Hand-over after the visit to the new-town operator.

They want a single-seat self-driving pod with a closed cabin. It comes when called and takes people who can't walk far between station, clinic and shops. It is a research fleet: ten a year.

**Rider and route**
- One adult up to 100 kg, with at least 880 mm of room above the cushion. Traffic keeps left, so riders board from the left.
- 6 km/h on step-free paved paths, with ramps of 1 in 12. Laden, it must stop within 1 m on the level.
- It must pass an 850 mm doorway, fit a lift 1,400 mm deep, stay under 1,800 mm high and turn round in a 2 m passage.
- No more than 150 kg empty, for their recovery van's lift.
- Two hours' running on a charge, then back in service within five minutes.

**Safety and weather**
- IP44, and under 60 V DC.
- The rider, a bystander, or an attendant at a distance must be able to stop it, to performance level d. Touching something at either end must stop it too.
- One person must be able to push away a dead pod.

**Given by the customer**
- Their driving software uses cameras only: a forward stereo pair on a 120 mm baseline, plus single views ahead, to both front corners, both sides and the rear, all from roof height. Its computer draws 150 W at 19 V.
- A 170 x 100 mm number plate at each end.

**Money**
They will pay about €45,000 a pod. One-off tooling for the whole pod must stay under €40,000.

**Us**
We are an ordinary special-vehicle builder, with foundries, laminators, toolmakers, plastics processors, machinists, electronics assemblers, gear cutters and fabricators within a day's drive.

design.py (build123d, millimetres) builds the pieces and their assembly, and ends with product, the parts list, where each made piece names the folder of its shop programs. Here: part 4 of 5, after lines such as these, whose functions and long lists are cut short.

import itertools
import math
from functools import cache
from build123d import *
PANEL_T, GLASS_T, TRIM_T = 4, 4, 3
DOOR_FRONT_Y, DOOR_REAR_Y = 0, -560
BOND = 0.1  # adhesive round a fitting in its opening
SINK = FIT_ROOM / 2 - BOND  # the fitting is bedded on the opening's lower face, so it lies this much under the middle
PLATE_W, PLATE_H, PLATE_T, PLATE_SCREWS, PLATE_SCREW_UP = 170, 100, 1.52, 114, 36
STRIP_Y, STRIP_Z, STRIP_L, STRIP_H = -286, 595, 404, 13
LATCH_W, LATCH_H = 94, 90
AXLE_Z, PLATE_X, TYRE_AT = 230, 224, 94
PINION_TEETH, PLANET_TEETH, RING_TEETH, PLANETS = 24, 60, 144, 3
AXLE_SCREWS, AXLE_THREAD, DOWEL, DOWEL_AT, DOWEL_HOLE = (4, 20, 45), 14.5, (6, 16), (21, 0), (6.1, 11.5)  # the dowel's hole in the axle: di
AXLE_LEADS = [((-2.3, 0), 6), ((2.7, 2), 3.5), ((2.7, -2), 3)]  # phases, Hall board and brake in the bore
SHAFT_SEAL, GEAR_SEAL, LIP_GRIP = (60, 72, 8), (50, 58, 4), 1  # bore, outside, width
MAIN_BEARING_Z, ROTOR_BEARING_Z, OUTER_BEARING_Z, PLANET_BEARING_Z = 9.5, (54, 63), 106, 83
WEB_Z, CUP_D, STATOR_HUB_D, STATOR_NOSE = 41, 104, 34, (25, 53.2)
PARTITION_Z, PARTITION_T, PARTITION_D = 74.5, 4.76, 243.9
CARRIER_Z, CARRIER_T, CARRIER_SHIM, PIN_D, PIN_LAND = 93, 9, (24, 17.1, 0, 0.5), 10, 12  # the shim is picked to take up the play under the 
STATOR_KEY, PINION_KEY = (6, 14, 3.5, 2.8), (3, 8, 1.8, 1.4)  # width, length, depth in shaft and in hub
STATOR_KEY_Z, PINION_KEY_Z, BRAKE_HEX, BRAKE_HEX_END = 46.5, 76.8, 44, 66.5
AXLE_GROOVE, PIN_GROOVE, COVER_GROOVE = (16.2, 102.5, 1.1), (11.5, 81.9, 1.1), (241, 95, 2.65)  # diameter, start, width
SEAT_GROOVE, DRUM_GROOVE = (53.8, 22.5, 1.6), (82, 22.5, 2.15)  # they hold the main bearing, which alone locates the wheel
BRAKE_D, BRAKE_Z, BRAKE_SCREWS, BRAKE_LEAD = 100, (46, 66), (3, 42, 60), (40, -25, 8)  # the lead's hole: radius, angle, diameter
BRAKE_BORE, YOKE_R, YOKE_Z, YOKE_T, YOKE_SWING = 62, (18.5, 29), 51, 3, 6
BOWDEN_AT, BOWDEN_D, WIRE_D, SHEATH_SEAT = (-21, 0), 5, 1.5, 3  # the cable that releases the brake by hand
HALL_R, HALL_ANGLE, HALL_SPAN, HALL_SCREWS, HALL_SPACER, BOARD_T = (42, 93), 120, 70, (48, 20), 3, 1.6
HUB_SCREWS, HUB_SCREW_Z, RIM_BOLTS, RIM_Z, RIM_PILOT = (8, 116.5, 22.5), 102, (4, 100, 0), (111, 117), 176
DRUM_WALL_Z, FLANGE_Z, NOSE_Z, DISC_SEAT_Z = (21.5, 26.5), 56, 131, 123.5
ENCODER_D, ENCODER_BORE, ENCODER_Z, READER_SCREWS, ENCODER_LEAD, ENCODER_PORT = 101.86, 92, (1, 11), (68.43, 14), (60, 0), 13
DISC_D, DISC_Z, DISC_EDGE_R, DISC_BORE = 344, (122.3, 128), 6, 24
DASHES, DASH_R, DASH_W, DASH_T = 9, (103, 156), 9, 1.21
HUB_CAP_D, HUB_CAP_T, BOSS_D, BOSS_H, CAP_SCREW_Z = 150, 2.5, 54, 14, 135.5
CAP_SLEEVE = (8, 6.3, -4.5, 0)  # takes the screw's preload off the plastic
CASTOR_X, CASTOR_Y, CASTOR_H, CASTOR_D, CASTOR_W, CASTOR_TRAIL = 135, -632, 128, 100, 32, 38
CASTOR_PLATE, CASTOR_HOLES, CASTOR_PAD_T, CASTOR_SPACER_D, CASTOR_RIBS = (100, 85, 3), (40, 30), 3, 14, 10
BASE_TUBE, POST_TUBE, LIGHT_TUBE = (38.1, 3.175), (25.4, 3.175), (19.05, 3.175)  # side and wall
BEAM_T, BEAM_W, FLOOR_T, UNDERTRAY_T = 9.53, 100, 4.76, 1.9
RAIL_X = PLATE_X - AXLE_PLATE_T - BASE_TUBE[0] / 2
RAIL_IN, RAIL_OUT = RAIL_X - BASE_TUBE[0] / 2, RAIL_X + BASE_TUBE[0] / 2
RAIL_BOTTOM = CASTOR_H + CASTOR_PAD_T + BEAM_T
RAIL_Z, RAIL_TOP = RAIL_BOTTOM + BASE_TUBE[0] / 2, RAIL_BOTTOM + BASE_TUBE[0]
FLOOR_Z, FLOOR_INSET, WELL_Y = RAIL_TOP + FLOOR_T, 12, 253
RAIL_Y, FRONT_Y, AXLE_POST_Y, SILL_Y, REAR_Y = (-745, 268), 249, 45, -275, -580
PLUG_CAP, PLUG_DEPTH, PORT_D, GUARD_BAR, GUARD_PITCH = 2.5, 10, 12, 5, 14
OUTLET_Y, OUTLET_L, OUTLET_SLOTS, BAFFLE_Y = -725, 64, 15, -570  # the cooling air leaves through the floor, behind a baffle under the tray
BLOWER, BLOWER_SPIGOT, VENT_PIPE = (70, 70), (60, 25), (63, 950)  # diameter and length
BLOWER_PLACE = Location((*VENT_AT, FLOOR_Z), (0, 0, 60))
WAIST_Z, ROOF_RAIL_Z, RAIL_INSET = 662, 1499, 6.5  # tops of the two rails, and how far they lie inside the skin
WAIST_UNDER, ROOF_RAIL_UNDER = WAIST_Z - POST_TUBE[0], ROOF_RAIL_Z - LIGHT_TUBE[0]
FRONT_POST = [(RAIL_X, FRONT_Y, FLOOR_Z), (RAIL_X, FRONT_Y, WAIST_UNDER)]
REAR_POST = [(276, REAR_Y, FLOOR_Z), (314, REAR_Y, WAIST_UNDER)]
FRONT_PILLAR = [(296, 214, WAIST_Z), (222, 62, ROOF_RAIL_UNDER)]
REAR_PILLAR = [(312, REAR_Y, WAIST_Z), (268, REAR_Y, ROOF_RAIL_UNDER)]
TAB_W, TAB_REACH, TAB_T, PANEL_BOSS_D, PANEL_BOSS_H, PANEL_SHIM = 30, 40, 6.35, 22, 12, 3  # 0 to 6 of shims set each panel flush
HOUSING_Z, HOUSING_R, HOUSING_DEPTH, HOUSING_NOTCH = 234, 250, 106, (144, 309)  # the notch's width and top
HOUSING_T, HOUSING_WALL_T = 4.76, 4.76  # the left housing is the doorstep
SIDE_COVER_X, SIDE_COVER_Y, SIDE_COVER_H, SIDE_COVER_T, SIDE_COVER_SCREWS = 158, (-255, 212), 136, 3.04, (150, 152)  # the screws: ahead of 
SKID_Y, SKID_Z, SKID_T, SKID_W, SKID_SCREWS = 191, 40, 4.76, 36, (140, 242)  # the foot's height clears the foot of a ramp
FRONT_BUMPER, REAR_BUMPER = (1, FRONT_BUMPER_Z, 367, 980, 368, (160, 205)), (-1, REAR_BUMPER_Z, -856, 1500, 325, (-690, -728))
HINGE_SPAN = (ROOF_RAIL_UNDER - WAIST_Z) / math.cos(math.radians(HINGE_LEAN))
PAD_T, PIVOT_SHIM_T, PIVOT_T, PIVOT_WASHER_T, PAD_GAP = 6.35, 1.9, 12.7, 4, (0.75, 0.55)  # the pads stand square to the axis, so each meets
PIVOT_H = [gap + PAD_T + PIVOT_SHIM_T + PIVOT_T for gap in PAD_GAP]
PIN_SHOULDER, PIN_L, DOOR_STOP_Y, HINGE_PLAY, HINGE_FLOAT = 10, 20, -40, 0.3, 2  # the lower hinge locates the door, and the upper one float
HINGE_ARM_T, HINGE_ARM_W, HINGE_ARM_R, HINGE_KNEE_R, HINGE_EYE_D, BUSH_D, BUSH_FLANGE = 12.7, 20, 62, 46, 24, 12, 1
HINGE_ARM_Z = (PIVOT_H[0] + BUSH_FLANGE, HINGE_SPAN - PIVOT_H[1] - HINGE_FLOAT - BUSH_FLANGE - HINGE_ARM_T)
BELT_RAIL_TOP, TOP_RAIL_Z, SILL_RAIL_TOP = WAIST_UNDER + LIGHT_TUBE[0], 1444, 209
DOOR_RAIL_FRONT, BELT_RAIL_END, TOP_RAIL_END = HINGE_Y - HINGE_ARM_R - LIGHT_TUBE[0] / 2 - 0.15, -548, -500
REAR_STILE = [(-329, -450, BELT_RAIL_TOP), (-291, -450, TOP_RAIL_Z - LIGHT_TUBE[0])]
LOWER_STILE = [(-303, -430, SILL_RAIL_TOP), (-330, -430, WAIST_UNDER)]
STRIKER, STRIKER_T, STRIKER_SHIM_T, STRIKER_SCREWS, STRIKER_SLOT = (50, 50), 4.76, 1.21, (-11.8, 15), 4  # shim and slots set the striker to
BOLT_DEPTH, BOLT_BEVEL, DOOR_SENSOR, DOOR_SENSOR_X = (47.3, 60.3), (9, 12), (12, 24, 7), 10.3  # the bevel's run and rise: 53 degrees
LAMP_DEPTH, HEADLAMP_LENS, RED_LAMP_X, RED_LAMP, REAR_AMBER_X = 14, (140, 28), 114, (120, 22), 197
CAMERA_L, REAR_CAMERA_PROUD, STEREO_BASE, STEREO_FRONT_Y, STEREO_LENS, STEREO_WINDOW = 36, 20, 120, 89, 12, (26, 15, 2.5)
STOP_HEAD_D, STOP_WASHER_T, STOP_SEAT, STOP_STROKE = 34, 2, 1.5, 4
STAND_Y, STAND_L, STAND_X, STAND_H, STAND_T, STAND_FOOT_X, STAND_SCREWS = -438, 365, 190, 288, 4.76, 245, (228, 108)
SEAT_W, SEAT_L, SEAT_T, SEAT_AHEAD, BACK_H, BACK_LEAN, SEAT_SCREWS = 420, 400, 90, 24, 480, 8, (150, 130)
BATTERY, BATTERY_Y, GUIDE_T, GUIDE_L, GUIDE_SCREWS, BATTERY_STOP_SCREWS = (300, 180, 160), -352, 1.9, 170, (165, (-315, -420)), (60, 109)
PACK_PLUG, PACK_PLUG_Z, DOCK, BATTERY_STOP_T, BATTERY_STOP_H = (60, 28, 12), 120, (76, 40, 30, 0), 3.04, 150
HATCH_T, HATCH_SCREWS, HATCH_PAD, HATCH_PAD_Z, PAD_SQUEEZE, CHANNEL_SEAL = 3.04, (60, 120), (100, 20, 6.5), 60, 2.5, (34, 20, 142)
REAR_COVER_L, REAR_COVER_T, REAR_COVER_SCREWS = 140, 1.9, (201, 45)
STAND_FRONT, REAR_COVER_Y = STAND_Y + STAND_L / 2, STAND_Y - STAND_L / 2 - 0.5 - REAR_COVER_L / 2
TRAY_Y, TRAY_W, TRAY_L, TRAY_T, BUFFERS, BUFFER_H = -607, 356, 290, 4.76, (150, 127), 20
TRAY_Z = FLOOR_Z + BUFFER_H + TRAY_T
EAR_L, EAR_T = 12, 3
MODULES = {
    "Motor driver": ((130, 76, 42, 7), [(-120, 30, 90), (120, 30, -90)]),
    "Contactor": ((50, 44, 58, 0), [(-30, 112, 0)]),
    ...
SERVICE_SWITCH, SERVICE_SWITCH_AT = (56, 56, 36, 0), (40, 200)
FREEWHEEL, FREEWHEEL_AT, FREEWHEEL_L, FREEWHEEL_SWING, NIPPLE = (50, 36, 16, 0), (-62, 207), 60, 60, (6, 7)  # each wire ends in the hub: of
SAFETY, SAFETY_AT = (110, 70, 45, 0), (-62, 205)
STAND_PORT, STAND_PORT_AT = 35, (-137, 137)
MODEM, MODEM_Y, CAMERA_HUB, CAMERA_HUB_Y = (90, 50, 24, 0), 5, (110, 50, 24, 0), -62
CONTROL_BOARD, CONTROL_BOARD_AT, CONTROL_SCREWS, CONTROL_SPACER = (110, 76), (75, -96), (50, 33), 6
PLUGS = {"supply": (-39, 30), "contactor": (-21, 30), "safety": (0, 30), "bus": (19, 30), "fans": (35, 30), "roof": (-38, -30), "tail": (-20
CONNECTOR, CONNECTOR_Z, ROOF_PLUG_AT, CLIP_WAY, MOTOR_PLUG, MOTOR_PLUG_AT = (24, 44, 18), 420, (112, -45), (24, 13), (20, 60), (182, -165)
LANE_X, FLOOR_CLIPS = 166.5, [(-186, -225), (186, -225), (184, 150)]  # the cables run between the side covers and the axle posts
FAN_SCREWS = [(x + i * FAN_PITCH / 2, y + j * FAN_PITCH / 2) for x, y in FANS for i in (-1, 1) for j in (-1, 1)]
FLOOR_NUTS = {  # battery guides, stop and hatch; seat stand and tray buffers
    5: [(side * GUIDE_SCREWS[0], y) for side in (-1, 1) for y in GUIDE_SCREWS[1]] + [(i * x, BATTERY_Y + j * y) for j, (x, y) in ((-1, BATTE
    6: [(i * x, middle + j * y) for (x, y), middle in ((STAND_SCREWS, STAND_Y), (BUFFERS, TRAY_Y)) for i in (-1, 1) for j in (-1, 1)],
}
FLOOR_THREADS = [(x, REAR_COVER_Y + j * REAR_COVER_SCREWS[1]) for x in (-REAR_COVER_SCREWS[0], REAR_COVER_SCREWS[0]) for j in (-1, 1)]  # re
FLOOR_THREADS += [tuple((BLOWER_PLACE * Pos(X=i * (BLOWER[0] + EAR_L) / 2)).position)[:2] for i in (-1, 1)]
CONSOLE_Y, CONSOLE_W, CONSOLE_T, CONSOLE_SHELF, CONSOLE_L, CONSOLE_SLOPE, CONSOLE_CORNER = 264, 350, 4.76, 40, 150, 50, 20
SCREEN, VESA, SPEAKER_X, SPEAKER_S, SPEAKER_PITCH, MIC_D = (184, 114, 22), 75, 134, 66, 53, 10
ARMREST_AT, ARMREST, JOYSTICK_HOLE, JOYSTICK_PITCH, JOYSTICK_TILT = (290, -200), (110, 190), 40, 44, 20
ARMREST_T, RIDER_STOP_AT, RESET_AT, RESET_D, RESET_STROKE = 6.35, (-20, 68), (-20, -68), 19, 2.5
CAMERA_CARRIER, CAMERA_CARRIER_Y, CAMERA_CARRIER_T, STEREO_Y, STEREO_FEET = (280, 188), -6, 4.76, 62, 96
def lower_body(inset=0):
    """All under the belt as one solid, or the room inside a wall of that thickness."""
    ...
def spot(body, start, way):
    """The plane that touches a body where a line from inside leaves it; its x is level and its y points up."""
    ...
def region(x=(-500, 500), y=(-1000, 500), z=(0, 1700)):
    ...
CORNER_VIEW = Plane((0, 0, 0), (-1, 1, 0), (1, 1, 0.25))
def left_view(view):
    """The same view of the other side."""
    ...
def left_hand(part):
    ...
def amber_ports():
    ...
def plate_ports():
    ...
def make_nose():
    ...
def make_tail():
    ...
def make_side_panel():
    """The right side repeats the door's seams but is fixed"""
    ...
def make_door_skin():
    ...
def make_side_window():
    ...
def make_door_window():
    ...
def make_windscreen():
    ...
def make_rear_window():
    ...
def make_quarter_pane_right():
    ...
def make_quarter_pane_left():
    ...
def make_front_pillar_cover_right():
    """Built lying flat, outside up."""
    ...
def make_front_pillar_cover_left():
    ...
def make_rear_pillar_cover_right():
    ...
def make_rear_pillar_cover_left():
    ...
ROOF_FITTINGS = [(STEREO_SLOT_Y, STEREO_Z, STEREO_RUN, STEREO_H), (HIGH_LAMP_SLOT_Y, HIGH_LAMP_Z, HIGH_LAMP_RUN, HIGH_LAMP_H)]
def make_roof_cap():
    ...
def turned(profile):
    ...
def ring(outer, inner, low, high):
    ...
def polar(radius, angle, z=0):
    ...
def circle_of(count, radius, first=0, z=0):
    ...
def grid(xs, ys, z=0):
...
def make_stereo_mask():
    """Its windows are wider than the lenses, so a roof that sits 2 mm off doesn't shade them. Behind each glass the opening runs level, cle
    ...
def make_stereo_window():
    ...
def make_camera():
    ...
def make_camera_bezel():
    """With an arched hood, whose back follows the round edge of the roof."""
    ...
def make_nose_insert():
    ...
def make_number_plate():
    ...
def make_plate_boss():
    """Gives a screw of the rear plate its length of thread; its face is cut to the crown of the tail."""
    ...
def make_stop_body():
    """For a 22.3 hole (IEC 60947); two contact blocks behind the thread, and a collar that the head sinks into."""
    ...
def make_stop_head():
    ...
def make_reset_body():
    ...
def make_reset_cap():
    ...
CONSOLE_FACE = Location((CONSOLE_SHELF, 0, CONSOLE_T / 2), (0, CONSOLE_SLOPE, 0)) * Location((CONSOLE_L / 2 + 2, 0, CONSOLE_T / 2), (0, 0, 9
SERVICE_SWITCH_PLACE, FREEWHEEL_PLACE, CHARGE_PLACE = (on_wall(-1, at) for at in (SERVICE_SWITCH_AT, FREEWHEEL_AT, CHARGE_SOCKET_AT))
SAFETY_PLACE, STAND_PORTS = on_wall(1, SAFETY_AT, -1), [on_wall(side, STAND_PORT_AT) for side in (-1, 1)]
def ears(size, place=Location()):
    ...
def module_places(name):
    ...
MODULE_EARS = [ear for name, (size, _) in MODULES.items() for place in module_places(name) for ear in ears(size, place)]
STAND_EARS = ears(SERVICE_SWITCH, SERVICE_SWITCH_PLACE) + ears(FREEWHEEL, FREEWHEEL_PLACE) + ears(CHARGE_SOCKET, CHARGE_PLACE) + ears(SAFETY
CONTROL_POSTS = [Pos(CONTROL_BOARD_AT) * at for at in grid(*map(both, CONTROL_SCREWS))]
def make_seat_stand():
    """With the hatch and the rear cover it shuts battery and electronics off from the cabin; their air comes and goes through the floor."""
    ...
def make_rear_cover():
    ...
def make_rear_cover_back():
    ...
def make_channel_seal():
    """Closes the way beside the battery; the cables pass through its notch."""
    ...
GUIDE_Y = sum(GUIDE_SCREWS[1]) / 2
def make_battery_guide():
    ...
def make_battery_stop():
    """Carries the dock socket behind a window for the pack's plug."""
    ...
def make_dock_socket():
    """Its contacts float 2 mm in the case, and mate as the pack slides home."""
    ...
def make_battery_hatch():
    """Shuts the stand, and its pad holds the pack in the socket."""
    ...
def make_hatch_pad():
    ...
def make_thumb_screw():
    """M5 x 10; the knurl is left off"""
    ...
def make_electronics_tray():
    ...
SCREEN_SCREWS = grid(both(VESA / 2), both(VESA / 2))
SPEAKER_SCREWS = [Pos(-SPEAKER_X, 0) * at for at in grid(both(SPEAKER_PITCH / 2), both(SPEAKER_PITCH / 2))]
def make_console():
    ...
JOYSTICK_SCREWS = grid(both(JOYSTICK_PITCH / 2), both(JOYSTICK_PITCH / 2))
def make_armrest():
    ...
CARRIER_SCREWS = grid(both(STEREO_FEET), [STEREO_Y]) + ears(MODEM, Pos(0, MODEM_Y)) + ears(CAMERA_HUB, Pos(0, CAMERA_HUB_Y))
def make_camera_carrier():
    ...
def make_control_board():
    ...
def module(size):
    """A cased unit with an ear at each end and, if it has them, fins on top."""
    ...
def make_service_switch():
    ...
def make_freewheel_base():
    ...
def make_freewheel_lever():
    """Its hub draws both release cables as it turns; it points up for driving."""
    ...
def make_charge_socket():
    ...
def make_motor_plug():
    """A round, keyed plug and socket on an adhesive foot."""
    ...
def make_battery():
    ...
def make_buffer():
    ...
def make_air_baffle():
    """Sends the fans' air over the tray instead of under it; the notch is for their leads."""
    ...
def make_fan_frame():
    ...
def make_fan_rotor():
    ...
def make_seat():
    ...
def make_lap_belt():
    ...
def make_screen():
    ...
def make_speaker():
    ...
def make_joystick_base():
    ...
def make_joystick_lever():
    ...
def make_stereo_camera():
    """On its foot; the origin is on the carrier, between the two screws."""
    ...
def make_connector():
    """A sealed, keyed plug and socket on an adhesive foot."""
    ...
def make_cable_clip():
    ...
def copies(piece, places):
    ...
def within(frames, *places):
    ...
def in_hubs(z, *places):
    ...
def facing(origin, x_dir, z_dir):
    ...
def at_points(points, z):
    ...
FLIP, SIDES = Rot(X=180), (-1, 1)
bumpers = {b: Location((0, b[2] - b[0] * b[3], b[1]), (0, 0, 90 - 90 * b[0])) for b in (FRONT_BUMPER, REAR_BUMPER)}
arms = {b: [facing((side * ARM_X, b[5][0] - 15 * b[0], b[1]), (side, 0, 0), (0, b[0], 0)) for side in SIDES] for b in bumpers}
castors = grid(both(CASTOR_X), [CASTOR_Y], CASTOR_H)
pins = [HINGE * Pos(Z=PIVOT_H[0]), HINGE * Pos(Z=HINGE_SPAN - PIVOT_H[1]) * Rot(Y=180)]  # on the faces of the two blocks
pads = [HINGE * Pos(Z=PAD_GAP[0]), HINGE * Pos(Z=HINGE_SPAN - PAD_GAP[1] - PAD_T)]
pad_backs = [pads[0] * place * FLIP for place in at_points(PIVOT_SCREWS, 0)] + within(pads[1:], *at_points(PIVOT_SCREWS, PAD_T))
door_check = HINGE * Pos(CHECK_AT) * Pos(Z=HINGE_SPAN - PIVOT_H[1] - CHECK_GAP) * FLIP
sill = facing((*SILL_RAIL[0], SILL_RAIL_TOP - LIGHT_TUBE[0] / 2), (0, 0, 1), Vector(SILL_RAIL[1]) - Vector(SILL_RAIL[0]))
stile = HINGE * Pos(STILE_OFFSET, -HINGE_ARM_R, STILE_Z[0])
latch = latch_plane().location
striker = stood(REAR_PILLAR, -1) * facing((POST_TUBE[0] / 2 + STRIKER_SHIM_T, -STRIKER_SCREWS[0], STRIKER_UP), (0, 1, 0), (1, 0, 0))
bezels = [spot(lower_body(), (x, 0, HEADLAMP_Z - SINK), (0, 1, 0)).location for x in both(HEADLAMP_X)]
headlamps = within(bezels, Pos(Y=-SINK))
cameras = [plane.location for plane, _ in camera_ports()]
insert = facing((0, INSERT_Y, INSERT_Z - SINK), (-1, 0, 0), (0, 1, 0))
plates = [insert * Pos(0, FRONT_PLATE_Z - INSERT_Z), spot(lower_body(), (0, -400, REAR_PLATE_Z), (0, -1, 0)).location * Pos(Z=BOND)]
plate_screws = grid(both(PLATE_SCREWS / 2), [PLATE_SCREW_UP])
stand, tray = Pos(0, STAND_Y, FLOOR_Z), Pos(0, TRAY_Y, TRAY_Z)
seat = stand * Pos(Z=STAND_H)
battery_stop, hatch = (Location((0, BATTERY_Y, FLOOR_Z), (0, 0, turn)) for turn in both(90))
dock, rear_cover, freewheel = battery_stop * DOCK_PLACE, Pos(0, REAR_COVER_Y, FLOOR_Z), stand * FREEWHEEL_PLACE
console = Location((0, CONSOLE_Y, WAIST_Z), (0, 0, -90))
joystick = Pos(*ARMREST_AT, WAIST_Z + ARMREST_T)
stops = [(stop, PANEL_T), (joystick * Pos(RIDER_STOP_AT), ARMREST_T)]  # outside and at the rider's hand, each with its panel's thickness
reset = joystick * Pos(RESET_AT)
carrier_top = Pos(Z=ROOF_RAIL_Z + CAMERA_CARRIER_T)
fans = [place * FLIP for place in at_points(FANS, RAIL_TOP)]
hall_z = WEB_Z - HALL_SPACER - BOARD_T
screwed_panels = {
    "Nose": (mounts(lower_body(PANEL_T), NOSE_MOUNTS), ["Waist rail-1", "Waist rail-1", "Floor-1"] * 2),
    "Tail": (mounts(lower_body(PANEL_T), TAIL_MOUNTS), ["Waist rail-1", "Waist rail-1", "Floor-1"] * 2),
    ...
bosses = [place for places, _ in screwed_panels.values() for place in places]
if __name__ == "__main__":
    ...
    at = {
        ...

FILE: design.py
        "Rim bolt": in_hubs(RIM_Z[1], *circle_of(*RIM_BOLTS)),
        "Wheel dash": in_hubs(DISC_Z[1], *circle_of(DASHES, sum(DASH_R) / 2)),
        "Cap sleeve": in_hubs(CAP_SCREW_Z),
        "Cap screw": in_hubs(CAP_SCREW_Z),
        "Pivot shim": [pads[0] * Pos(Z=PAD_T), pads[1] * Pos(Z=-PIVOT_SHIM_T)],
        "Pivot block": [pins[0] * Pos(Z=-PIVOT_T), HINGE * Pos(Z=HINGE_SPAN - PIVOT_H[1])],
        "Pivot washer": pad_backs,
        "Pivot screw": within(pad_backs, Pos(Z=PIVOT_WASHER_T)),
        "Hinge screw": pins,
        "Door stop pin": within(pins, Pos(Y=DOOR_STOP_Y)),
        "Striker screw": within([striker], *grid(STRIKER_SCREWS[:1], both(STRIKER_SCREWS[1]), STRIKER_T)),
        "Connector": [facing((RAIL_X, FRONT_Y - POST_TUBE[0] / 2, CONNECTOR_Z), (1, 0, 0), (0, -1, 0)), stood(REAR_POST) * Location((0, -POST_TUBE[0] / 2, CONNECTOR_Z - FLOOR_Z), (90, 0, 0)), carrier_top * Pos(ROOF_PLUG_AT)],
        "Motor connector": grid(both(MOTOR_PLUG_AT[0]), MOTOR_PLUG_AT[1:], FLOOR_Z),
        "Cable clip": at_points(FLOOR_CLIPS, FLOOR_Z) + [stood(REAR_PILLAR) * Location((0, POST_TUBE[0] / 2, z), (-90, 0, 0)) for z in (200, 400, 600)],
        "Hinge bush": within([HINGE], Pos(Z=HINGE_ARM_Z[0]) * FLIP, Pos(Z=HINGE_ARM_Z[1] + HINGE_ARM_T)),
        "Latch screw": [Pos(point) * FLIP for point in latch_screws()],
        "Headlamp bezel": bezels,
        "Headlamp": headlamps,
        "Tail lamp": [tail_spot(x).location * Pos(Y=-SINK) for x in both(RED_LAMP_X)],
        "Amber lamp": [plane.location for plane, _ in amber_ports()] + [tail_spot(x).location * Pos(Z=0.4) for x in both(REAR_AMBER_X)],
        "Camera bezel": cameras[3:],
        "Camera": cameras[:-1] + [cameras[-1] * Pos(Z=REAR_CAMERA_PROUD)],
        "Stereo window": [plane.location * Pos(Y=-SINK) for plane in stereo_windows()],
        "Number plate": plates,
        "Number plate pad": within(plates[1:], *(Pos(Z=-2) * place for place in plate_screws)),
        "Front plate screw": within(plates[:1], *(Pos(Z=PLATE_T) * place for place in plate_screws)),
        "Rear plate screw": within(plates[1:], *(Pos(Z=PLATE_T) * place for place in plate_screws)),

        "Plate boss": [facing(spot(lower_body(PANEL_T + BOND), port.origin - port.z_dir * 50, port.z_dir).origin, port.x_dir * side, port.z_dir) for side, (port, _) in zip(SIDES, plate_ports())],
        "Stop button body": [place for place, _ in stops],
        "Stop button washer": [washer for place, wall in stops for washer in within([place], Pos(Z=STOP_SEAT - STOP_WASHER_T), Pos(Z=-wall) * FLIP)],
        "Stop button nut": [place * Pos(Z=-wall - STOP_WASHER_T) * FLIP for place, wall in stops],
        "Battery screw": at_points(FLOOR_NUTS[5][:4], FLOOR_Z + GUIDE_T) + at_points(FLOOR_NUTS[5][4:6], FLOOR_Z + BATTERY_STOP_T),
        "Thumb screw": at_points(FLOOR_NUTS[5][6:], FLOOR_Z + HATCH_T),
        "Dock screw": ears(DOCK, dock * Pos(Z=EAR_T)),
        "Rear cover screw": at_points(FLOOR_THREADS[:4], FLOOR_Z + REAR_COVER_T),
        "Blower screw": at_points(FLOOR_THREADS[4:], FLOOR_Z + EAR_T),
        "Stand grommet": within([stand], *STAND_PORTS),
        "Stand screw": at_points(FLOOR_NUTS[6][:4], FLOOR_Z + STAND_T),
        "Seat screw": within([seat], *(place * FLIP for place in grid(*map(both, SEAT_SCREWS), -STAND_T))),
        "Buffer": at_points(FLOOR_NUTS[6][4:], FLOOR_Z),
        "Buffer screw": at_points(FLOOR_NUTS[6][4:], TRAY_Z),
        "Fan screw": at_points(FAN_SCREWS, FLOOR_Z),
        "Module screw": within([tray * Pos(Z=EAR_T)], *MODULE_EARS),
        "Switch screw": within(within([stand], *STAND_EARS), Pos(Z=EAR_T)),
        "Board spacer": within([tray], *CONTROL_POSTS),
        "Board screw": within([tray * Pos(Z=CONTROL_SPACER + BOARD_T)], *CONTROL_POSTS),
        "Screen screw": within([console * CONSOLE_FACE], *(Pos(Z=-CONSOLE_T) * place * FLIP for place in SCREEN_SCREWS)),
        "Speaker screw": within([console * CONSOLE_FACE * Pos(Z=-CONSOLE_T - EAR_T)], *(place * FLIP for place in SPEAKER_SCREWS)),
        "Joystick screw": within([joystick * Pos(Z=EAR_T)], *JOYSTICK_SCREWS),
        "Carrier screw": within([carrier_top * Pos(Z=EAR_T)], *CARRIER_SCREWS),
    }
    planet_bearings, rotor_bearings = in_hubs(PLANET_BEARING_Z, *PLANET_PLACES), in_hubs(0, *(Pos(Z=z) for z in ROTOR_BEARING_Z))
    button_screw = screw("ISO7380", 4, 8)

    assembly = Compound(children=[
        *copies(make_base_rail(), [facing((x, RAIL_Y[1], RAIL_Z), (1, 0, 0), (0, -1, 0)) for x in both(RAIL_X)]),  # Base rail
        *copies(make_cross_member(), [facing((-RAIL_IN, y, RAIL_Z), (0, 1, 0), (1, 0, 0)) for y in (FRONT_Y - 0.05, *both(AXLE_POST_Y), SILL_Y, REAR_Y)]),  # Cross member
        *copies(make_outrigger(), [facing((side * RAIL_OUT, y, RAIL_Z), (0, 1, 0), (side, 0, 0)) for side in SIDES for y in (SILL_Y, REAR_Y)]),  # Outrigger
        Pos(0, CASTOR_Y, RAIL_BOTTOM - BEAM_T) * make_castor_beam(),  # Castor beam-1
        Pos(Z=RAIL_TOP) * make_floor(),  # Floor-1
        *copies(make_axle_post(), grid(both(RAIL_X), both(AXLE_POST_Y), FLOOR_Z)),  # Axle post
        *copies(make_plate_sleeve(), at["Plate sleeve"]),  # Plate sleeve
        *copies(make_arm_sleeve(), at["Arm sleeve"]),  # Arm sleeve
        *copies(tube_plug(BASE_TUBE), at["Tube plug"]),  # Tube plug
        *copies(tube_plug(POST_TUBE), at["Waist plug"]),  # Waist plug
        *copies(tube_plug(LIGHT_TUBE), at["Door plug"]),  # Door plug
        *copies(grommet(PORT_D, PORT_D - 4, FLOOR_T), at["Grommet"]),  # Grommet
        *copies(make_front_post(), [stood(FRONT_POST, side) for side in SIDES]),  # Front post
        *copies(make_rear_post(), [stood(REAR_POST, side) for side in SIDES]),  # Rear post
        make_waist_rail(),  # Waist rail-1
        *copies(make_front_pillar(), [stood(FRONT_PILLAR, side) for side in SIDES]),  # Front pillar
        *copies(make_rear_pillar(), [stood(REAR_PILLAR, side) for side in SIDES]),  # Rear pillar
        *copies(make_roof_rail(), [Location((0, 0, ROOF_RAIL_Z + ROOF_RAIL_UNDER), (0, 180, 0)), Location()]),  # Roof rail
        *copies(make_panel_tab(), at["Panel tab"]),  # Panel tab
        Pos(0, CAMERA_CARRIER_Y, ROOF_RAIL_Z) * make_camera_carrier(),  # Camera carrier-1
        console * make_console(),  # Console-1
        Pos(*ARMREST_AT, WAIST_Z) * make_armrest(),  # Armrest-1
        *copies(clinch_nut(5), at["Clinch nut M5"]),  # Clinch nut M5
        *copies(clinch_nut(6), at["Clinch nut M6"]),  # Clinch nut M6
        Pos(Z=RAIL_BOTTOM - UNDERTRAY_T) * make_undertray(),  # Undertray-1
        *copies(screw("TAPPING", 4.2, 13), at["Undertray screw"]),  # Undertray screw
        *copies(make_skid(), [Location((x, SKID_Y, 0), (0, 0, 90)) for x in both(RAIL_X)]),  # Skid
        *copies(make_filter_mat(), at["Filter mat"]),  # Filter mat

        *copies(make_castor_pad(), castors),  # Castor pad
        *copies(ring(CASTOR_SPACER_D, 8.4, 0, CASTOR_PAD_T), at["Castor spacer"]),  # Castor spacer
        *copies(make_castor_top(), castors),  # Castor top
        *copies(make_castor_fork(), within(castors, Rot(Z=90))),  # Castor fork
        *copies(make_castor_wheel(), within(castors, Rot(Z=90))),  # Castor wheel
        *copies(ring(16, 8.4, 0, 1.6), at["Castor washer"]),  # Castor washer
        *copies(screw("ISO4017", 8, 16), at["Castor bolt"]),  # Castor bolt

        *copies(make_axle_plate(), HUBS),  # Axle plate
        *copies(screw("ISO4017", 10, 70), at["Plate bolt"]),  # Plate bolt
        *copies(ring(20, 10.5, 0, 2), at["Plate washer"]),  # Plate washer
        *copies(nut(10, 16, 8.4, 3), at["Plate nut"]),  # Plate nut
        *copies(make_wheel_housing(), [Location((x, 0, HOUSING_Z), (0, 0, 90)) for x in both(PLATE_X + (HOUSING_DEPTH + HOUSING_WALL_T) / 2)]),  # Wheel housing
        *copies(make_housing_wall(), [facing((side * PLATE_X, 0, 0), (0, side, 0), (side, 0, 0)) for side in SIDES]),  # Housing wall
        *copies(make_side_cover(), [Location((0, sum(SIDE_COVER_Y) / 2, FLOOR_Z), (0, 0, turn)) for turn in (180, 0)]),  # Side cover
        *copies(screw("ISO7380", 5, 8), at["Side cover screw"]),  # Side cover screw
        *copies(make_lead_seal(), in_hubs(0, Pos(ENCODER_LEAD))),  # Lead seal
        make_arch_seal_left(),  # Arch seal left-1
        make_arch_seal_right(),  # Arch seal right-1
        make_front_floor_seal(),  # Front floor seal-1
        make_rear_floor_seal(),  # Rear floor seal-1
        make_door_sill_seal(),  # Door sill seal-1
        *copies(screw("ISO7380", 5, 16), at["Housing screw"]),  # Housing screw
        *copies(dowel(*DOWEL), at["Axle dowel"]),  # Axle dowel
        *copies(screw("ISO4762", 8, 25), at["Axle screw"]),  # Axle screw
        *copies(make_axle(), HUBS),  # Axle
        *copies(make_axle_potting(), HUBS),  # Axle potting
        *copies(circlip(SEAT_GROOVE[0], 2.3, 1.5), in_hubs(SEAT_GROOVE[1] + 0.05)),  # Seat circlip
        *copies(make_lead_guard(), HUBS),  # Lead guard
        *copies(screw("ISO4762", 3, 6), at["Guard screw"]),  # Guard screw
        *copies(parallel_key(STATOR_KEY), within(HUBS, key_place(STATOR_KEY, 10, STATOR_KEY_Z).location)),  # Stator key
        *copies(make_stator_carrier(), HUBS),  # Stator carrier
        *copies(make_stator_core(), HUBS),  # Stator core
        *copies(make_stator_winding(), HUBS),  # Stator winding
        *copies(make_hall_board(), in_hubs(hall_z, Rot(Z=HALL_ANGLE))),  # Hall board
        *copies(ring(6, 3.2, 0, HALL_SPACER), at["Hall spacer"]),  # Hall spacer
        *copies(screw("ISO4762", 3, 8), at["Hall screw"]),  # Hall screw
        *copies(make_brake_body(), HUBS),  # Brake body
        *copies(make_brake_disc(), HUBS),  # Brake disc
        *copies(make_brake_yoke(), HUBS),  # Brake yoke
        *copies(screw("ISO4762", 4, 12), at["Brake screw"]),  # Brake screw
        *copies(make_rotor_bell(), HUBS),  # Rotor bell
        *copies(make_magnet_ring(), HUBS),  # Magnet ring
        *copies(inner_ring(6904), rotor_bearings),  # Rotor bearing inner
        *copies(outer_ring(6904), rotor_bearings),  # Rotor bearing outer
        *copies(make_pinion(), HUBS),  # Pinion
        *copies(parallel_key(PINION_KEY), within(HUBS, key_place(PINION_KEY, 16, PINION_KEY_Z).location)),  # Pinion key
        *copies(make_spacer_tube(), HUBS),  # Spacer tube
        *copies(make_gear_partition(), HUBS),  # Gear partition
        *copies(lip_seal(GEAR_SEAL), in_hubs(PARTITION_Z + (PARTITION_T - GEAR_SEAL[2]) / 2)),  # Gear seal
        *copies(make_planet_carrier(), HUBS),  # Planet carrier
        *copies(make_planet_pin(), at["Planet pin"]),  # Planet pin
        *copies(make_planet(), within(at["Planet pin"], Rot(Z=180 / PLANET_TEETH))),  # Planet
        *copies(inner_ring(6001), planet_bearings),  # Planet bearing inner
        *copies(outer_ring(6001), planet_bearings),  # Planet bearing outer
        *copies(circlip(PIN_GROOVE[0], 1.7, 1), at["Planet circlip"]),  # Planet circlip
        *copies(ring(*CARRIER_SHIM), in_hubs(CARRIER_Z + CARRIER_T)),  # Carrier shim
        *copies(circlip(AXLE_GROOVE[0], 2.3, 1), in_hubs(AXLE_GROOVE[1] + 0.05)),  # Axle circlip
        *copies(make_ring_gear(), HUBS),  # Ring gear
        *copies(make_drum(), HUBS),  # Drum
        *copies(inner_ring(6911), in_hubs(MAIN_BEARING_Z)),  # Main bearing inner
        *copies(outer_ring(6911), in_hubs(MAIN_BEARING_Z)),  # Main bearing outer
        *copies(circlip(DRUM_GROOVE[0], -2.8, 2), in_hubs(DRUM_GROOVE[1] + 0.05)),  # Drum circlip
        *copies(lip_seal(SHAFT_SEAL), in_hubs(ENCODER_Z[0])),  # Shaft seal
        *copies(ring(ENCODER_D, ENCODER_BORE, *ENCODER_Z), HUBS),  # Encoder ring
        *copies(make_encoder_reader(), HUBS),  # Encoder reader
        *copies(screw("ISO4762", 3, 16), at["Reader screw"]),  # Reader screw
        *copies(make_hub_cover(), HUBS),  # Hub cover
        *copies(inner_ring(6203), in_hubs(OUTER_BEARING_Z)),  # Outer bearing inner
        *copies(outer_ring(6203), in_hubs(OUTER_BEARING_Z)),  # Outer bearing outer
        *copies(make_cover_seal(), in_hubs(COVER_GROOVE[1] + COVER_GROOVE[2] / 2)),  # Cover seal
        *copies(ring(9, 5.7, 0, 1), at["Hub screw seal"]),  # Hub screw seal
        *copies(screw("ISO4762", 5, 40), at["Hub screw"]),  # Hub screw
        *copies(make_rim(), HUBS),  # Rim
        *copies(make_tyre(), in_hubs(TYRE_AT)),  # Tyre
        *copies(screw("ISO4017", 8, 16), at["Rim bolt"]),  # Rim bolt
        *copies(ring(54, DISC_BORE, 0, 2), in_hubs(DISC_SEAT_Z)),  # Disc washer
        *copies(make_wheel_disc(), HUBS),  # Wheel disc
        *copies(make_wheel_dash(), at["Wheel dash"]),  # Wheel dash
        *copies(make_hub_cap(), HUBS),  # Hub cap
        *copies(ring(*CAP_SLEEVE), at["Cap sleeve"]),  # Cap sleeve
        *copies(screw("ISO4762", 6, 12), at["Cap screw"]),  # Cap screw

        make_nose(),  # Nose-1
        make_tail(),  # Tail-1
        make_side_panel(),  # Side panel-1
        make_side_window(),  # Side window-1
        make_windscreen(),  # Windscreen-1
        make_rear_window(),  # Rear window-1
        make_quarter_pane_left(),  # Quarter pane left-1
        make_quarter_pane_right(),  # Quarter pane right-1
        left_view(CORNER_VIEW).location * make_front_pillar_cover_left(),  # Front pillar cover left-1
        CORNER_VIEW.location * make_front_pillar_cover_right(),  # Front pillar cover right-1
        make_rear_pillar_cover_left(),  # Rear pillar cover left-1
        make_rear_pillar_cover_right(),  # Rear pillar cover right-1
        make_roof_cap(),  # Roof cap-1
        fixed_bed(WAIST_Z, POST_TUBE[0]),  # Waist bed-1
        fixed_bed(ROOF_RAIL_Z, LIGHT_TUBE[0]),  # Eaves bed-1
        make_seam_sealant(),  # Seam sealant-1
        *copies(make_panel_boss(), at["Panel boss"]),  # Panel boss
        *copies(ring(15, 5.3, 0, PANEL_SHIM), at["Panel shim"]),  # Panel shim
        *copies(screw("ISO7380", 5, 16), at["Panel screw"]),  # Panel screw

        make_door_skin(),  # Door skin-1
        make_door_window(),  # Door window-1
        make_door_sealant(),  # Door sealant-1
        stile * make_hinge_stile(),  # Hinge stile-1
        make_door_belt_rail(),  # Door belt rail-1
        make_door_top_rail(),  # Door top rail-1
        stood(REAR_STILE) * make_rear_stile(),  # Rear stile-1
        stood(LOWER_STILE) * make_lower_stile(),  # Lower stile-1
        sill * make_door_sill_rail(),  # Door sill rail-1
        adhesive_bed(WAIST_Z, (WAIST_UNDER + 3, BELT_RAIL_TOP - 1), region(x=(-500, 0), y=(DOOR_REAR_Y + LATCH_W + 3, DOOR_RAIL_FRONT - 3)), GLASS_T),  # Door belt bed-1
        adhesive_bed(TOP_RAIL_Z, (TOP_RAIL_Z - 16, TOP_RAIL_Z - 1), region(x=(-500, 0), y=(TOP_RAIL_END + 3, DOOR_RAIL_FRONT - 3)), GLASS_T),  # Door top bed-1
        *copies(make_hinge_arm(), [HINGE * Pos(Z=z) for z in HINGE_ARM_Z]),  # Hinge arm
        *copies(make_hinge_bush(), at["Hinge bush"]),  # Hinge bush
        *copies(make_hinge_screw(), at["Hinge screw"]),  # Hinge screw
        HINGE * ring(16, PIN_SHOULDER + 0.2, HINGE_ARM_Z[0] + HINGE_ARM_T, PIVOT_H[0] + PIN_L - HINGE_PLAY),  # Hinge spacer-1
        *copies(make_pivot_pad(), pads),  # Pivot pad
        *copies(make_pivot_shim(), at["Pivot shim"]),  # Pivot shim
        *copies(make_pivot_block(), at["Pivot block"]),  # Pivot block
        *copies(ring(23, 8.4, 0, PIVOT_WASHER_T), at["Pivot washer"]),  # Pivot washer
        *copies(screw("ISO4017", 8, 20), at["Pivot screw"]),  # Pivot screw
        door_check * make_door_check_body(),  # Door check body-1
        door_check * make_door_check_ball(),  # Door check ball-1
        *copies(make_hinge_screw(), at["Door stop pin"]),  # Door stop pin
        make_door_seal(),  # Door seal-1
        make_front_door_seal(),  # Front door seal-1
        make_rear_door_seal(),  # Rear door seal-1
        latch * make_latch_case(),  # Latch case-1
        latch * make_latch_slider(),  # Latch slider-1
        *copies(screw("ISO4762", 4, 25), at["Latch screw"]),  # Latch screw
        striker * make_striker(),  # Striker-1
        striker * Pos(Z=-STRIKER_SHIM_T) * make_striker_shim(),  # Striker shim-1
        *copies(screw("TAPPING", 4.8, 13), at["Striker screw"]),  # Striker screw
        striker * Pos(DOOR_SENSOR_X, 0, STRIKER_T) * make_door_contact(),  # Door contact-1

        bumpers[FRONT_BUMPER] * make_front_bumper_bar(),  # Front bumper bar-1
        bumpers[FRONT_BUMPER] * sensing_edge(FRONT_BUMPER),  # Front sensing edge-1
        *copies(make_front_bumper_arm(), arms[FRONT_BUMPER]),  # Front bumper arm
        bumpers[REAR_BUMPER] * make_rear_bumper_bar(),  # Rear bumper bar-1
        bumpers[REAR_BUMPER] * sensing_edge(REAR_BUMPER),  # Rear sensing edge-1
        *copies(make_rear_bumper_arm(), arms[REAR_BUMPER]),  # Rear bumper arm
        *copies(screw("ISO4762", 6, 55), at["Arm screw"]),  # Arm screw
        *copies(make_headlamp_bezel(), at["Headlamp bezel"]),  # Headlamp bezel
        *copies(make_headlamp(), at["Headlamp"]),  # Headlamp
        *copies(make_amber_lamp(), at["Amber lamp"]),  # Amber lamp
        make_tail_lamp_housing_left(),  # Tail lamp housing left-1
        make_tail_lamp_housing_right(),  # Tail lamp housing right-1
        *copies(make_tail_lamp(), at["Tail lamp"]),  # Tail lamp
        left_hand(light_strip()),  # Door light strip-1
        light_strip(),  # Side light strip-1
        roof_filler(ROOF_FITTINGS[1]),  # Roof light strip-1
        make_stereo_mask(),  # Stereo mask-1
        *copies(make_stereo_window(), at["Stereo window"]),  # Stereo window
        *copies(make_camera_bezel(), at["Camera bezel"]),  # Camera bezel
        *copies(make_camera(), at["Camera"]),  # Camera
        insert * make_nose_insert(),  # Nose insert-1
        *copies(make_number_plate(), at["Number plate"]),  # Number plate
        *copies(ring(10, 3.6, 0, 2), at["Number plate pad"]),  # Number plate pad
        *copies(make_plate_boss(), at["Plate boss"]),  # Plate boss
        *copies(screw("TAPPING", 3.5, 9.5), at["Front plate screw"]),  # Front plate screw
        *copies(screw("TAPPING", 3.5, 13), at["Rear plate screw"]),  # Rear plate screw
        *copies(make_stop_body(), at["Stop button body"]),  # Stop button body
        *copies(make_stop_head(), at["Stop button body"]),  # Stop button head
        *copies(ring(31, 22.2, 0, STOP_WASHER_T), at["Stop button washer"]),  # Stop button washer
        *copies(nut(22, 27, 5), at["Stop button nut"]),  # Stop button nut
        reset * make_reset_body(),  # Reset button body-1
        reset * make_reset_cap(),  # Reset button cap-1
        reset * Pos(Z=-ARMREST_T) * FLIP * nut(RESET_D, 22, 3),  # Reset button nut-1

        stand * make_seat_stand(),  # Seat stand-1
        *copies(screw("ISO4762", 6, 16), at["Stand screw"]),  # Stand screw
        seat * make_seat(),  # Seat-1
        seat * Pos(Y=-60) * make_lap_belt(),  # Lap belt-1
        *copies(screw("ISO4762", 6, 16), at["Seat screw"]),  # Seat screw
        stand * SERVICE_SWITCH_PLACE * make_service_switch(),  # Service switch-1
        freewheel * make_freewheel_base(),  # Freewheel base-1
        freewheel * make_freewheel_lever(),  # Freewheel lever-1
        stand * CHARGE_PLACE * make_charge_socket(),  # Charge socket-1
        stand * SAFETY_PLACE * module(SAFETY),  # Safety controller-1
        *copies(grommet(STAND_PORT, STAND_PORT - 7, STAND_T), at["Stand grommet"]),  # Stand grommet
        *copies(make_channel_seal(), [Location((side * (STAND_X - STAND_T / 2), STAND_FRONT - 15, FLOOR_Z), (0, 0, 90 - 90 * side)) for side in SIDES]),  # Channel seal
        rear_cover * make_rear_cover(),  # Rear cover-1
        rear_cover * Location((0, -REAR_COVER_L / 2, 0), (90, 0, 0)) * make_rear_cover_back(),  # Rear cover back-1
        *copies(screw("ISO7380", 4, 6), at["Rear cover screw"]),  # Rear cover screw
        *copies(button_screw, at["Switch screw"]),  # Switch screw
        Pos(0, BATTERY_Y, FLOOR_Z) * make_battery(),  # Battery-1
        *copies(make_battery_guide(), [Location((0, GUIDE_Y, FLOOR_Z), (0, 0, turn)) for turn in (180, 0)]),  # Battery guide
        battery_stop * make_battery_stop(),  # Battery stop-1
        dock * make_dock_socket(),  # Dock socket-1
        *copies(screw("ISO7380", 4, 6), at["Dock screw"]),  # Dock screw
        hatch * make_battery_hatch(),  # Battery hatch-1
        facing((0, STAND_FRONT, FLOOR_Z + HATCH_PAD_Z), (1, 0, 0), (0, -1, 0)) * make_hatch_pad(),  # Hatch pad-1
        *copies(make_thumb_screw(), at["Thumb screw"]),  # Thumb screw
        *copies(screw("ISO4762", 5, 10), at["Battery screw"]),  # Battery screw
        *copies(make_fan_frame(), fans),  # Fan frame
        *copies(make_fan_rotor(), fans),  # Fan rotor
        *copies(screw("TAPPING", 4.8, 9.5), at["Fan screw"]),  # Fan screw
        Pos(0, BAFFLE_Y, FLOOR_Z) * make_air_baffle(),  # Air baffle-1
        BLOWER_PLACE * make_cabin_blower(),  # Cabin blower-1
        *copies(button_screw, at["Blower screw"]),  # Blower screw
        BLOWER_PLACE * Pos(Z=BLOWER[1]) * make_vent_pipe(),  # Vent pipe-1
        make_pipe_bed(),  # Pipe bed-1
        *copies(make_buffer(), at["Buffer"]),  # Buffer
        tray * Pos(Z=-TRAY_T) * make_electronics_tray(),  # Electronics tray-1
        *copies(screw("ISO7380", 6, 10), at["Buffer screw"]),  # Buffer screw
        *copies(module(MODULES["Motor driver"][0]), within([tray], *module_places("Motor driver"))),  # Motor driver
        *copies(module(MODULES["Contactor"][0]), within([tray], *module_places("Contactor"))),  # Contactor
        *copies(module(MODULES["Precharge resistor"][0]), within([tray], *module_places("Precharge resistor"))),  # Precharge resistor

        *copies(module(MODULES["Fuse holder"][0]), within([tray], *module_places("Fuse holder"))),  # Fuse holder
        *copies(module(MODULES["Branch fuse"][0]), within([tray], *module_places("Branch fuse"))),  # Branch fuse
        *copies(module(MODULES["Lamp converter"][0]), within([tray], *module_places("Lamp converter"))),  # Lamp converter
        *copies(module(MODULES["Computer converter"][0]), within([tray], *module_places("Computer converter"))),  # Computer converter
        *copies(module(MODULES["Computer"][0]), within([tray], *module_places("Computer"))),  # Computer
        *copies(button_screw, at["Module screw"]),  # Module screw
        tray * Pos(*CONTROL_BOARD_AT, CONTROL_SPACER) * make_control_board(),  # Control board-1
        *copies(ring(6, 3.2, 0, CONTROL_SPACER), at["Board spacer"]),  # Board spacer
        *copies(screw("ISO4762", 3, 12), at["Board screw"]),  # Board screw
        console * CONSOLE_FACE * make_screen(),  # Screen-1
        *copies(screw("ISO7380", 4, 10), at["Screen screw"]),  # Screen screw
        console * CONSOLE_FACE * Pos(-SPEAKER_X, 0, -CONSOLE_T) * FLIP * make_speaker(),  # Speaker-1
        *copies(button_screw, at["Speaker screw"]),  # Speaker screw
        console * CONSOLE_FACE * Pos(X=SPEAKER_X) * turned([(0, -14), (MIC_D - BOND, -14), (MIC_D - BOND, 0), (14, 0), (14, 2, 0.8), (0, 2)]),  # Microphone-1
        joystick * make_joystick_base(),  # Joystick base-1
        joystick * make_joystick_lever(),  # Joystick lever-1
        *copies(button_screw, at["Joystick screw"]),  # Joystick screw
        carrier_top * Pos(Y=STEREO_Y) * make_stereo_camera(),  # Stereo camera-1
        carrier_top * Pos(Y=MODEM_Y) * module(MODEM),  # Modem-1
        carrier_top * Pos(Y=CAMERA_HUB_Y) * module(CAMERA_HUB),  # Camera hub-1
        *copies(button_screw, at["Carrier screw"]),  # Carrier screw
        *copies(make_connector(), at["Connector"]),  # Connector
        *copies(make_motor_plug(), at["Motor connector"]),  # Motor connector
        *copies(make_cable_clip(), at["Cable clip"]),  # Cable clip
    ])

    # ============================================================ product
    ABOVE, BELOW, LEFT, RIGHT, AHEAD, BEHIND = [0, 0, 1], [0, 0, -1], [-1, 0, 0], [1, 0, 0], [0, 1, 0], [0, -1, 0]
    HANDS = {"left": 0, "right": 1}
    EXTRUDED, SHEET = "aluminium 6061-T6", "aluminium 5052-H32"
    WHITE, BLACK, FRAME_GREY, SMOKED = "#f4f4f4 paint", "#17171a paint", "#3a3c40 paint", "#121316 plastic"

    def xyz(vector):
        return [round(c, 4) + 0.0 for c in vector]

    def axis_of(place):
        return xyz(Plane(place).z_dir)

    def made(material, finish, *names):
        return {name: {"folder": name.lower().replace(" ", "_"), "material": material, "finish": finish} for name in names}

    def standard(size, *names):
        return {name: {"bought": size} for name in names}

    def unit(what, material, finish, grams, **more):
        return {"bought": what, "material": material, "finish": finish, "grams": grams, **more}

    def thread(d, pitch, start, end, male=False):
        return {"male": male, "d": d, "pitch": pitch, "from": xyz(start), "to": xyz(end)}

    def tapped(d, pitch, places, depth):
        return [thread(d, pitch, place.position, (place * Pos(Z=depth)).position) for place in places]

    def numbered(name, count):
        return [f"{name}-{k + 1}" for k in range(count)]

    def every(*names):
        return [copy for name in names for copy in numbered(name, len(at[name]))]

    def of_hub(hand, *names):
        """The copies that belong to the left or the right wheel."""
        each = {name: len(at.get(name.split(" bearing")[0] + " pin" if name.startswith("Planet b") else name, HUBS)) // 2 for name in names}
        each.update({name: count for name, count in (("Planet", PLANETS), ("Rotor bearing inner", 2), ("Rotor bearing outer", 2)) if name in names})
        return [copy for name in names for copy in numbered(name, 2 * each[name])[HANDS[hand] * each[name]:][:each[name]]]

    def of_panel(panel, name):
        owners = [owner for owner, (places, _) in screwed_panels.items() for _ in places]
        return [copy for copy, owner in zip(every(name), owners) if owner == panel]

    def joined(how, firsts, seconds):
        """Pairs the copies in turn, each of the seconds with an equal share of the firsts."""
        return [[copy, seconds[k * len(seconds) // len(firsts)], how] for k, copy in enumerate(firsts)]

    def put(names, way=None, travel=150, **more):
        return {"put": [names] if isinstance(names, str) else names, **({"from": way, "travel": travel} if way else {}), **more}

    def driven_in(names, travel=40, sense=1):
        """Steps that bring copies in along their own z, one step for each direction."""
        ways = {}
        for copy in names:
            name, number = copy.rsplit("-", 1)
            ways.setdefault(tuple(sense * c for c in axis_of(at[name][int(number) - 1])), []).append(copy)
        return [put(group, list(way), travel) for way, group in ways.items()]

    def from_cabin(names, travel, way_out=(-900, 0, 0), detour=lambda point: []):
        """Steps for what is brought in through the cabin and then goes in along its own z."""
        steps = []
        for copy in names:
            name, number = copy.rsplit("-", 1)
            place = at[name][int(number) - 1]
            ready = (place * Pos(Z=travel)).position
            points = [place.position, ready, *map(Vector, detour(ready)), Vector(0, -150, 1100)]
            steps.append(put(copy, path=[xyz(b - a) for a, b in zip(points, points[1:])] + [list(way_out)]))
        return steps

    def built(name, steps, way, travel=200):
        return [{"group": name, "steps": steps}, put("@" + name, way, travel)]

    def hub_steps(hand):
        out, back = (LEFT, RIGHT)[::1 - 2 * HANDS[hand]]

        def own(*names):
            return of_hub(hand, *names)

        def bearing(name, k=0):
            return [own(f"{name} bearing inner")[k], own(f"{name} bearing outer")[k]]

        def inboard(names, travel, *moves):
            return put(names, path=[[travel * c for c in back], *(moves or ([0, -160, 0], [0, 0, 1400]))])

        stator = [put(own("Stator carrier")), put(own("Stator core", "Stator winding"), out, 60), put(own("Brake body", "Brake disc", "Brake yoke"), out, 60), *driven_in(own("Brake screw")),
                  *driven_in(own("Hall spacer")), put(own("Hall board"), back, 40), *driven_in(own("Hall screw"))]
        rotor = [put(own("Rotor bell")), put(bearing("Rotor", 1), back, 60), put(bearing("Rotor"), back, 60),
                 put(own("Magnet ring"), back, 60), *built(f"{hand} pinion", [put(own("Pinion")), put(own("Pinion key"), ABOVE, 20)], out, 40)]
        planets = [put(own("Planet carrier")), put(own("Planet pin"), back, 40)]
        for k, planet in enumerate(own("Planet")):
            planets += built(f"{hand} planet {k + 1}", [put(planet), put(bearing("Planet", k), out, 30)], back, 40)
        drum = [put(own("Drum")), put(bearing("Main"), out), put(own("Drum circlip"), out), put(own("Shaft seal"), back, 30), put(own("Encoder ring"), back, 40)]
        cover = [put(own("Hub cover")), put(bearing("Outer"), back, 50), put(own("Cover seal"), back, 30)]
        # Before the cover goes on, the gears get 30 g of lithium EP grease, NLGI 2, for life
        hub = [put(own("Axle")), *built(f"{hand} drum", drum, out), put(own("Seat circlip"), out), put(own("Lead guard"), out), *driven_in(own("Guard screw"), 120),
               put(own("Stator key"), path=[[0, 0, 12], [150 * c for c in out]]), *built(f"{hand} stator", stator, out), *built(f"{hand} rotor", rotor, out),
               *built(f"{hand} partition", [put(own("Gear partition")), put(own("Gear seal"), out, 20)], out), put(own("Spacer tube"), out, 60),
               *built(f"{hand} planets", planets + [put(own("Planet circlip"), back, 20)], out), put(own("Carrier shim"), out, 30), put(own("Axle circlip"), out, 30),
               put(own("Ring gear"), out, 60), *built(f"{hand} cover", cover, out), *driven_in(own("Hub screw seal")), *driven_in(own("Hub screw"), 60), put(own("Axle potting"), in_place="poured")]
        washers, bolts = own("Plate washer"), own("Plate bolt")
        return [*driven_in(own("Plate sleeve"), 50), *built(f"{hand} plate", [put(own("Axle plate")), *driven_in(own("Axle dowel"))], out),
                *(step for parts in (washers[4:], bolts) for step in (inboard(parts[:2], 90, [0, 0, -200]), inboard(parts[2:], 90))), *driven_in(washers[:4]), *driven_in(own("Plate nut")),
                put(own("Encoder reader"), out), *driven_in(own("Reader screw")), put(own("Lead seal"), in_place="poured"),
                *built(f"{hand} housing", [put(own("Housing wall")), put(own("Wheel housing"), out)], out), *driven_in(own("Housing screw"), 130),
                *built(f"{hand} hub", hub, out), inboard(own("Axle screw"), 90)]

    def wheel_steps(hand):
        out = (LEFT, RIGHT)[HANDS[hand]]
        rim, tyre, disc, cap = of_hub(hand, "Rim", "Tyre", "Wheel disc", "Hub cap")
        return [*built(f"{hand} wheel", [put(rim), put(tyre, out)], out), *driven_in(of_hub(hand, "Rim bolt")), put(of_hub(hand, "Disc washer"), out),
                *built(f"{hand} disc", [put(disc), *driven_in(of_hub(hand, "Wheel dash"))], out),
                put(cap, out), *driven_in(of_hub(hand, "Cap sleeve")), *driven_in(of_hub(hand, "Cap screw"))]

    def panel_steps(panel, way, *fittings, fasten=from_cabin, **more):
        """The bosses are screwed to the tabs first, and the panel is bonded on to them, so no hole has to meet another."""
        return [*driven_in(of_panel(panel, "Panel shim"), sense=-1), *driven_in(of_panel(panel, "Panel boss"), sense=-1), *fasten(of_panel(panel, "Panel screw"), 25, **more),
                *built(panel.lower(), [put(f"{panel}-1"), *fittings], way, 400)]

    def bumper_steps(end, way):
        steps = [put(f"{end} bumper bar-1"), put(numbered(f"{end} bumper arm", 2), [-c for c in way]), put(f"{end} sensing edge-1", way)]
        return built(f"{end.lower()} bumper", steps, way, 300)

    def stop_steps(k):
        return [*driven_in(every("Stop button washer")[2 * k - 2:2 * k], 60), put([f"Stop button body-{k}", f"Stop button head-{k}"], axis_of(stops[k - 1][0]), 60), *driven_in([f"Stop button nut-{k}"], 60)]

    def pivot_steps(name):
        return [put(copy, axis_of(pin), 40) for copy, pin in zip(numbered(name, 2), pins)]

    def tab_steps(*panels):
        ways = dict(zip(every("Panel tab"), (xyz(-Plane(place).y_dir) for place in bosses)))
        return [put(tab, path=[[5 * c for c in ways[tab]], [-40 * c for c in axis_of(bosses[int(tab[10:]) - 1])]]) for panel in panels for tab in of_panel(panel, "Panel tab")]

    def hinge(name, on, place, axis, **more):
        return {"name": name, "type": "hinge", "on": on, "moves": name, "at": xyz(place.position), "axis": axis, **more}

    def slide(name, on, place, travel, **more):
        """Pressed in against the place's z."""
        return {"name": name, "type": "slide", "on": on, "moves": name, "at": xyz(place.position), "axis": axis_of(place * FLIP), "range": travel, **more}

    def cable(d, colour, *points, moving_from=None):
        """A cable through its corners, each rounded to three and a half diameters; from one corner on it may move with the door."""
        points = [point.position if isinstance(point, Location) else Vector(point) for point in points]
        ways = [(b - a).normalized() for a, b in zip(points, points[1:])]
        through = [(0, points[0], ways[0])]
        for k, (before, after) in enumerate(zip(ways, ways[1:]), 1):
            reach = max(3.5 * d * math.tan(math.radians(before.get_angle(after) / 2)), d)
            through += [(k, points[k] - before * reach, before), (k, points[k] + after * reach, after)]
        through.append((len(ways), points[-1], ways[-1]))
        return {"d": d, "finish": f"{colour} rubber", "through": [["door" if moving_from and k >= moving_from else "frame", xyz(point), xyz(way)] for k, point, way in through]}

    def over(start, end, z):
        """Up from one terminal, across, and down on another."""
        return start, (*start[:2], z), (*end[:2], z), end

    def into(place, depth, straight=25):
        """The last stretch, to the back of a fitting."""
        return place * Pos(Z=-depth - straight), place * Pos(Z=-depth)

    def top_of(name, x=0, y=0, k=0):
        return tuple((tray * module_places(name)[k] * Pos(x, y, MODULES[name][0][2])).position)

    def plug(name):
        return tuple((tray * Pos(CONTROL_BOARD_AT) * Pos(*PLUGS[name], CONTROL_SPACER + BOARD_T)).position)

    def from_plug(name, z=300):
        return plug(name), (*plug(name)[:2], z)

    def from_safety(k):
        """The start of the lead from one of the safety controller's plugs."""
        return into(stand * SAFETY_PLACE * Pos(14 * (k // 2) - 42, 40 * (k % 2) - 20, SAFETY[2]) * FLIP, 0, 30)[::-1]

    def through_port(side, y, z):
        """Out through a grommet of the seat stand, off its middle by y and z."""
        return [(side * (STAND_X + x), STAND_Y + STAND_PORT_AT[0] + y, FLOOR_Z + STAND_PORT_AT[1] + z) for x in (-40, 42)]

    def motor_cables(k):
        """Phases, Hall board and brake through the hollow axle and the encoder through the axle plate, all to one plug; from there one harness to the driver."""
        side, lead, (phases, halls, coil) = 2 * k - 1, tuple(polar(*BRAKE_LEAD[:2]))[:2], (at for at, _ in AXLE_LEADS)
        lane, (x, y), z = LANE_X - PLATE_X, MOTOR_PLUG_AT, FLOOR_Z + MOTOR_PLUG[0] / 2

        def hub(*points):
            return [HUBS[k] * Pos(point) for point in points]

        def to_plug(*points):
            *inside, last = hub(*points)
            return *inside, last, (last.position.X, -85, last.position.Z), (side * x, -115, z), (side * x, y + MOTOR_PLUG[1] / 2, z)

        return [cable(6, "orange", *to_plug((72, 0, 41), (62, 0, 33.5), (16.25, 0, 33.5), (*phases, 14.95), (*phases, lane))),
                cable(3.5, "grey", *to_plug(polar(HALL_SCREWS[0], HALL_ANGLE, hall_z), (-8, 38, 31.2), (20, 38, 31.2), (38, 15, 31.2), (21, 2, 31.2), (*halls, 12.9), (*halls, lane - 2))),
                cable(3, "blue", *to_plug((*lead, BRAKE_Z[0]), (*lead, 31.2), (21, -2, 31.2), (*coil, 12.9), (*coil, lane + 2))),
                cable(4.5, "black", *to_plug((*ENCODER_LEAD, 0), (*ENCODER_LEAD, -32), (12, 0, lane))),
                cable(9, "orange", (side * x, y - MOTOR_PLUG[1] / 2, z - 0.4), (side * x, -415, z - 0.4), (side * 172, -455, 295), (side * 140, -525, 295), top_of("Motor driver", -52 * side, 20, k))]

    def release_cable(hand):
        """The sheath from the lever's base to its seat in the stator carrier, and the wire in it, which goes on to the yoke."""
        k = HANDS[hand]
        x, z, start = (2 * k - 1) * LANE_X, AXLE_Z + BOWDEN_AT[0], freewheel * Pos(X=NIPPLE[0] * (1 - 2 * k))
        seat_end = HUBS[k] * Pos(*BOWDEN_AT, WEB_Z + SHEATH_SEAT)
        sheath = cable(BOWDEN_D, "black", *into(start, 0, 60 + 170 * k)[::-1], (x, -445, 320), (x, -400, z), (x, 0, z), seat_end)
        way = sheath["through"]
        nipple = ["freewheel", xyz((start * Pos(Z=NIPPLE[1])).position), way[0][2]]
        yoke = [f"{hand} release", xyz((HUBS[k] * Pos(*BOWDEN_AT, YOKE_Z - YOKE_T / 2)).position), way[-1][2]]
        return [sheath, {"d": WIRE_D, "finish": "steel", "through": [nipple, *way, yoke]}]

    def to_nose(k):
        """One of five lanes beside the battery, under the right side cover and through the clip ahead of the axle."""
        shift, z, x = ((0, 196, 176.5), (0, 203.5, 184), (-2, 214, 188.5), (2, 214, 191.5), (0, 217.5, 194.4))[k]
        return (LANE_X + shift - 10, -490, 310), (LANE_X + shift, -440, 290), (LANE_X + shift, -400, z), (LANE_X + shift, 80, z), (x, 122, 191), (x, 226, 191)

    def to_roof(k):
        """One of three lanes out of the stand and up the right rear pillar."""
        shift = (-7, -1, 6)[k]
        return [*through_port(1, shift, 7), (262, -602, 420), (272, -602, 690), *(place * Pos(shift, 0, 8) for place in at["Cable clip"][3:]), (215, -590, 1450), (205, -550, 1535), (112, -150, 1525)]

    pack = [tuple((dock * Pos(x, 0, DOCK[2])).position) for x in (-18, 0, 18)]  # plus, bus and minus
    switch = [(-STAND_X - STAND_T / 2, STAND_Y + SERVICE_SWITCH_AT[0] + y, FLOOR_Z + SERVICE_SWITCH_AT[1]) for y in (-6, 6)]
    plugs = [place * Pos(Z=CONNECTOR[2] / 2) for place in at["Connector"]]
    nose_in, tail_in, roof_in = ([place * Pos(Y=-CONNECTOR[1] / 2 - run) for run in (30, 0)] for place in plugs)
    nose_out, tail_out, roof_out = ([place * Pos(Y=CONNECTOR[1] / 2 + run) for run in (0, 22)] for place in plugs)
    round_pipe = [(300, -625, 500), (290, -700, 500)]
    hub_top, modem_top = (carrier_top * Pos(0, y, size[2]) * FLIP for y, size in ((CAMERA_HUB_Y, CAMERA_HUB), (MODEM_Y, MODEM)))
    charge_plug = stand * CHARGE_PLACE
    on_console = console * CONSOLE_FACE
    strips = [spot(lower_body(6), (0, y, STRIP_Z), (side, 0, 0)).location for side, y in ((-1, -110), (1, -460))]
    hinge_loop = [HINGE * Pos(x, y, -z) for x, y, z in ((40, 70, 150), (0, 0, 150), (0, 0, 95), (60, 0, 70), (45, -50, 70), (22, -110, 70))]  # it twists on the door's axis
    edge_leads = [bumpers[b] * edge_lead(b).location for b in bumpers]

    rails, amber, console_axis = numbered("Base rail", 2), every("Amber lamp"), axis_of(console * CONSOLE_FACE)
    motor = "frameless outrunner motor 170 x 16, 18 slots, 20 poles, 48 V 400 W, 9 N m rated, 24 N m peak"
    brake = "spring-applied brake 10 N m with hand release, 48 V 14 W, hexagon 44, 100 x 20"  # more would lift the castors in a stop without a rider
    encoder = "magnetic ring encoder 102 mm, bore 92, 40960 steps, 5 V, RS-422"
    castor = "swivel castor, top plate 100 x 85, 100 x 32 polyurethane, 150 kg"
    stop_button = "stop button 22 mm, flat red 30 mm head, latching, 2 NC, with sealing washers"
    flush_latch = "flush sliding slam latch 91 x 88, spring return, with inside knob"
    fan, stick, belted_seat = "axial fan 80 x 80 x 25, 12 V, 64 m3/h", "two-axis Hall joystick 5 V, spring centred", "upholstered seat 420 wide with lap belt"
    bead, main_bearing = "polyurethane glazing adhesive, as laid on the", "ball bearing 6911-2RS, 55 x 80 x 13"
    plunger, reset_button = "spring ball plunger M12 x 22, slotted, 30 to 55 N", "flush push button for a 19 mm hole, momentary, 5 A"
    release_lever = "brake release lever for two Bowden cables, with detents at both ends and a switch"

    product = {
        "name": "Single-seat self-driving pod",
        "yearly": 10,  # a research vehicle, built in small batches
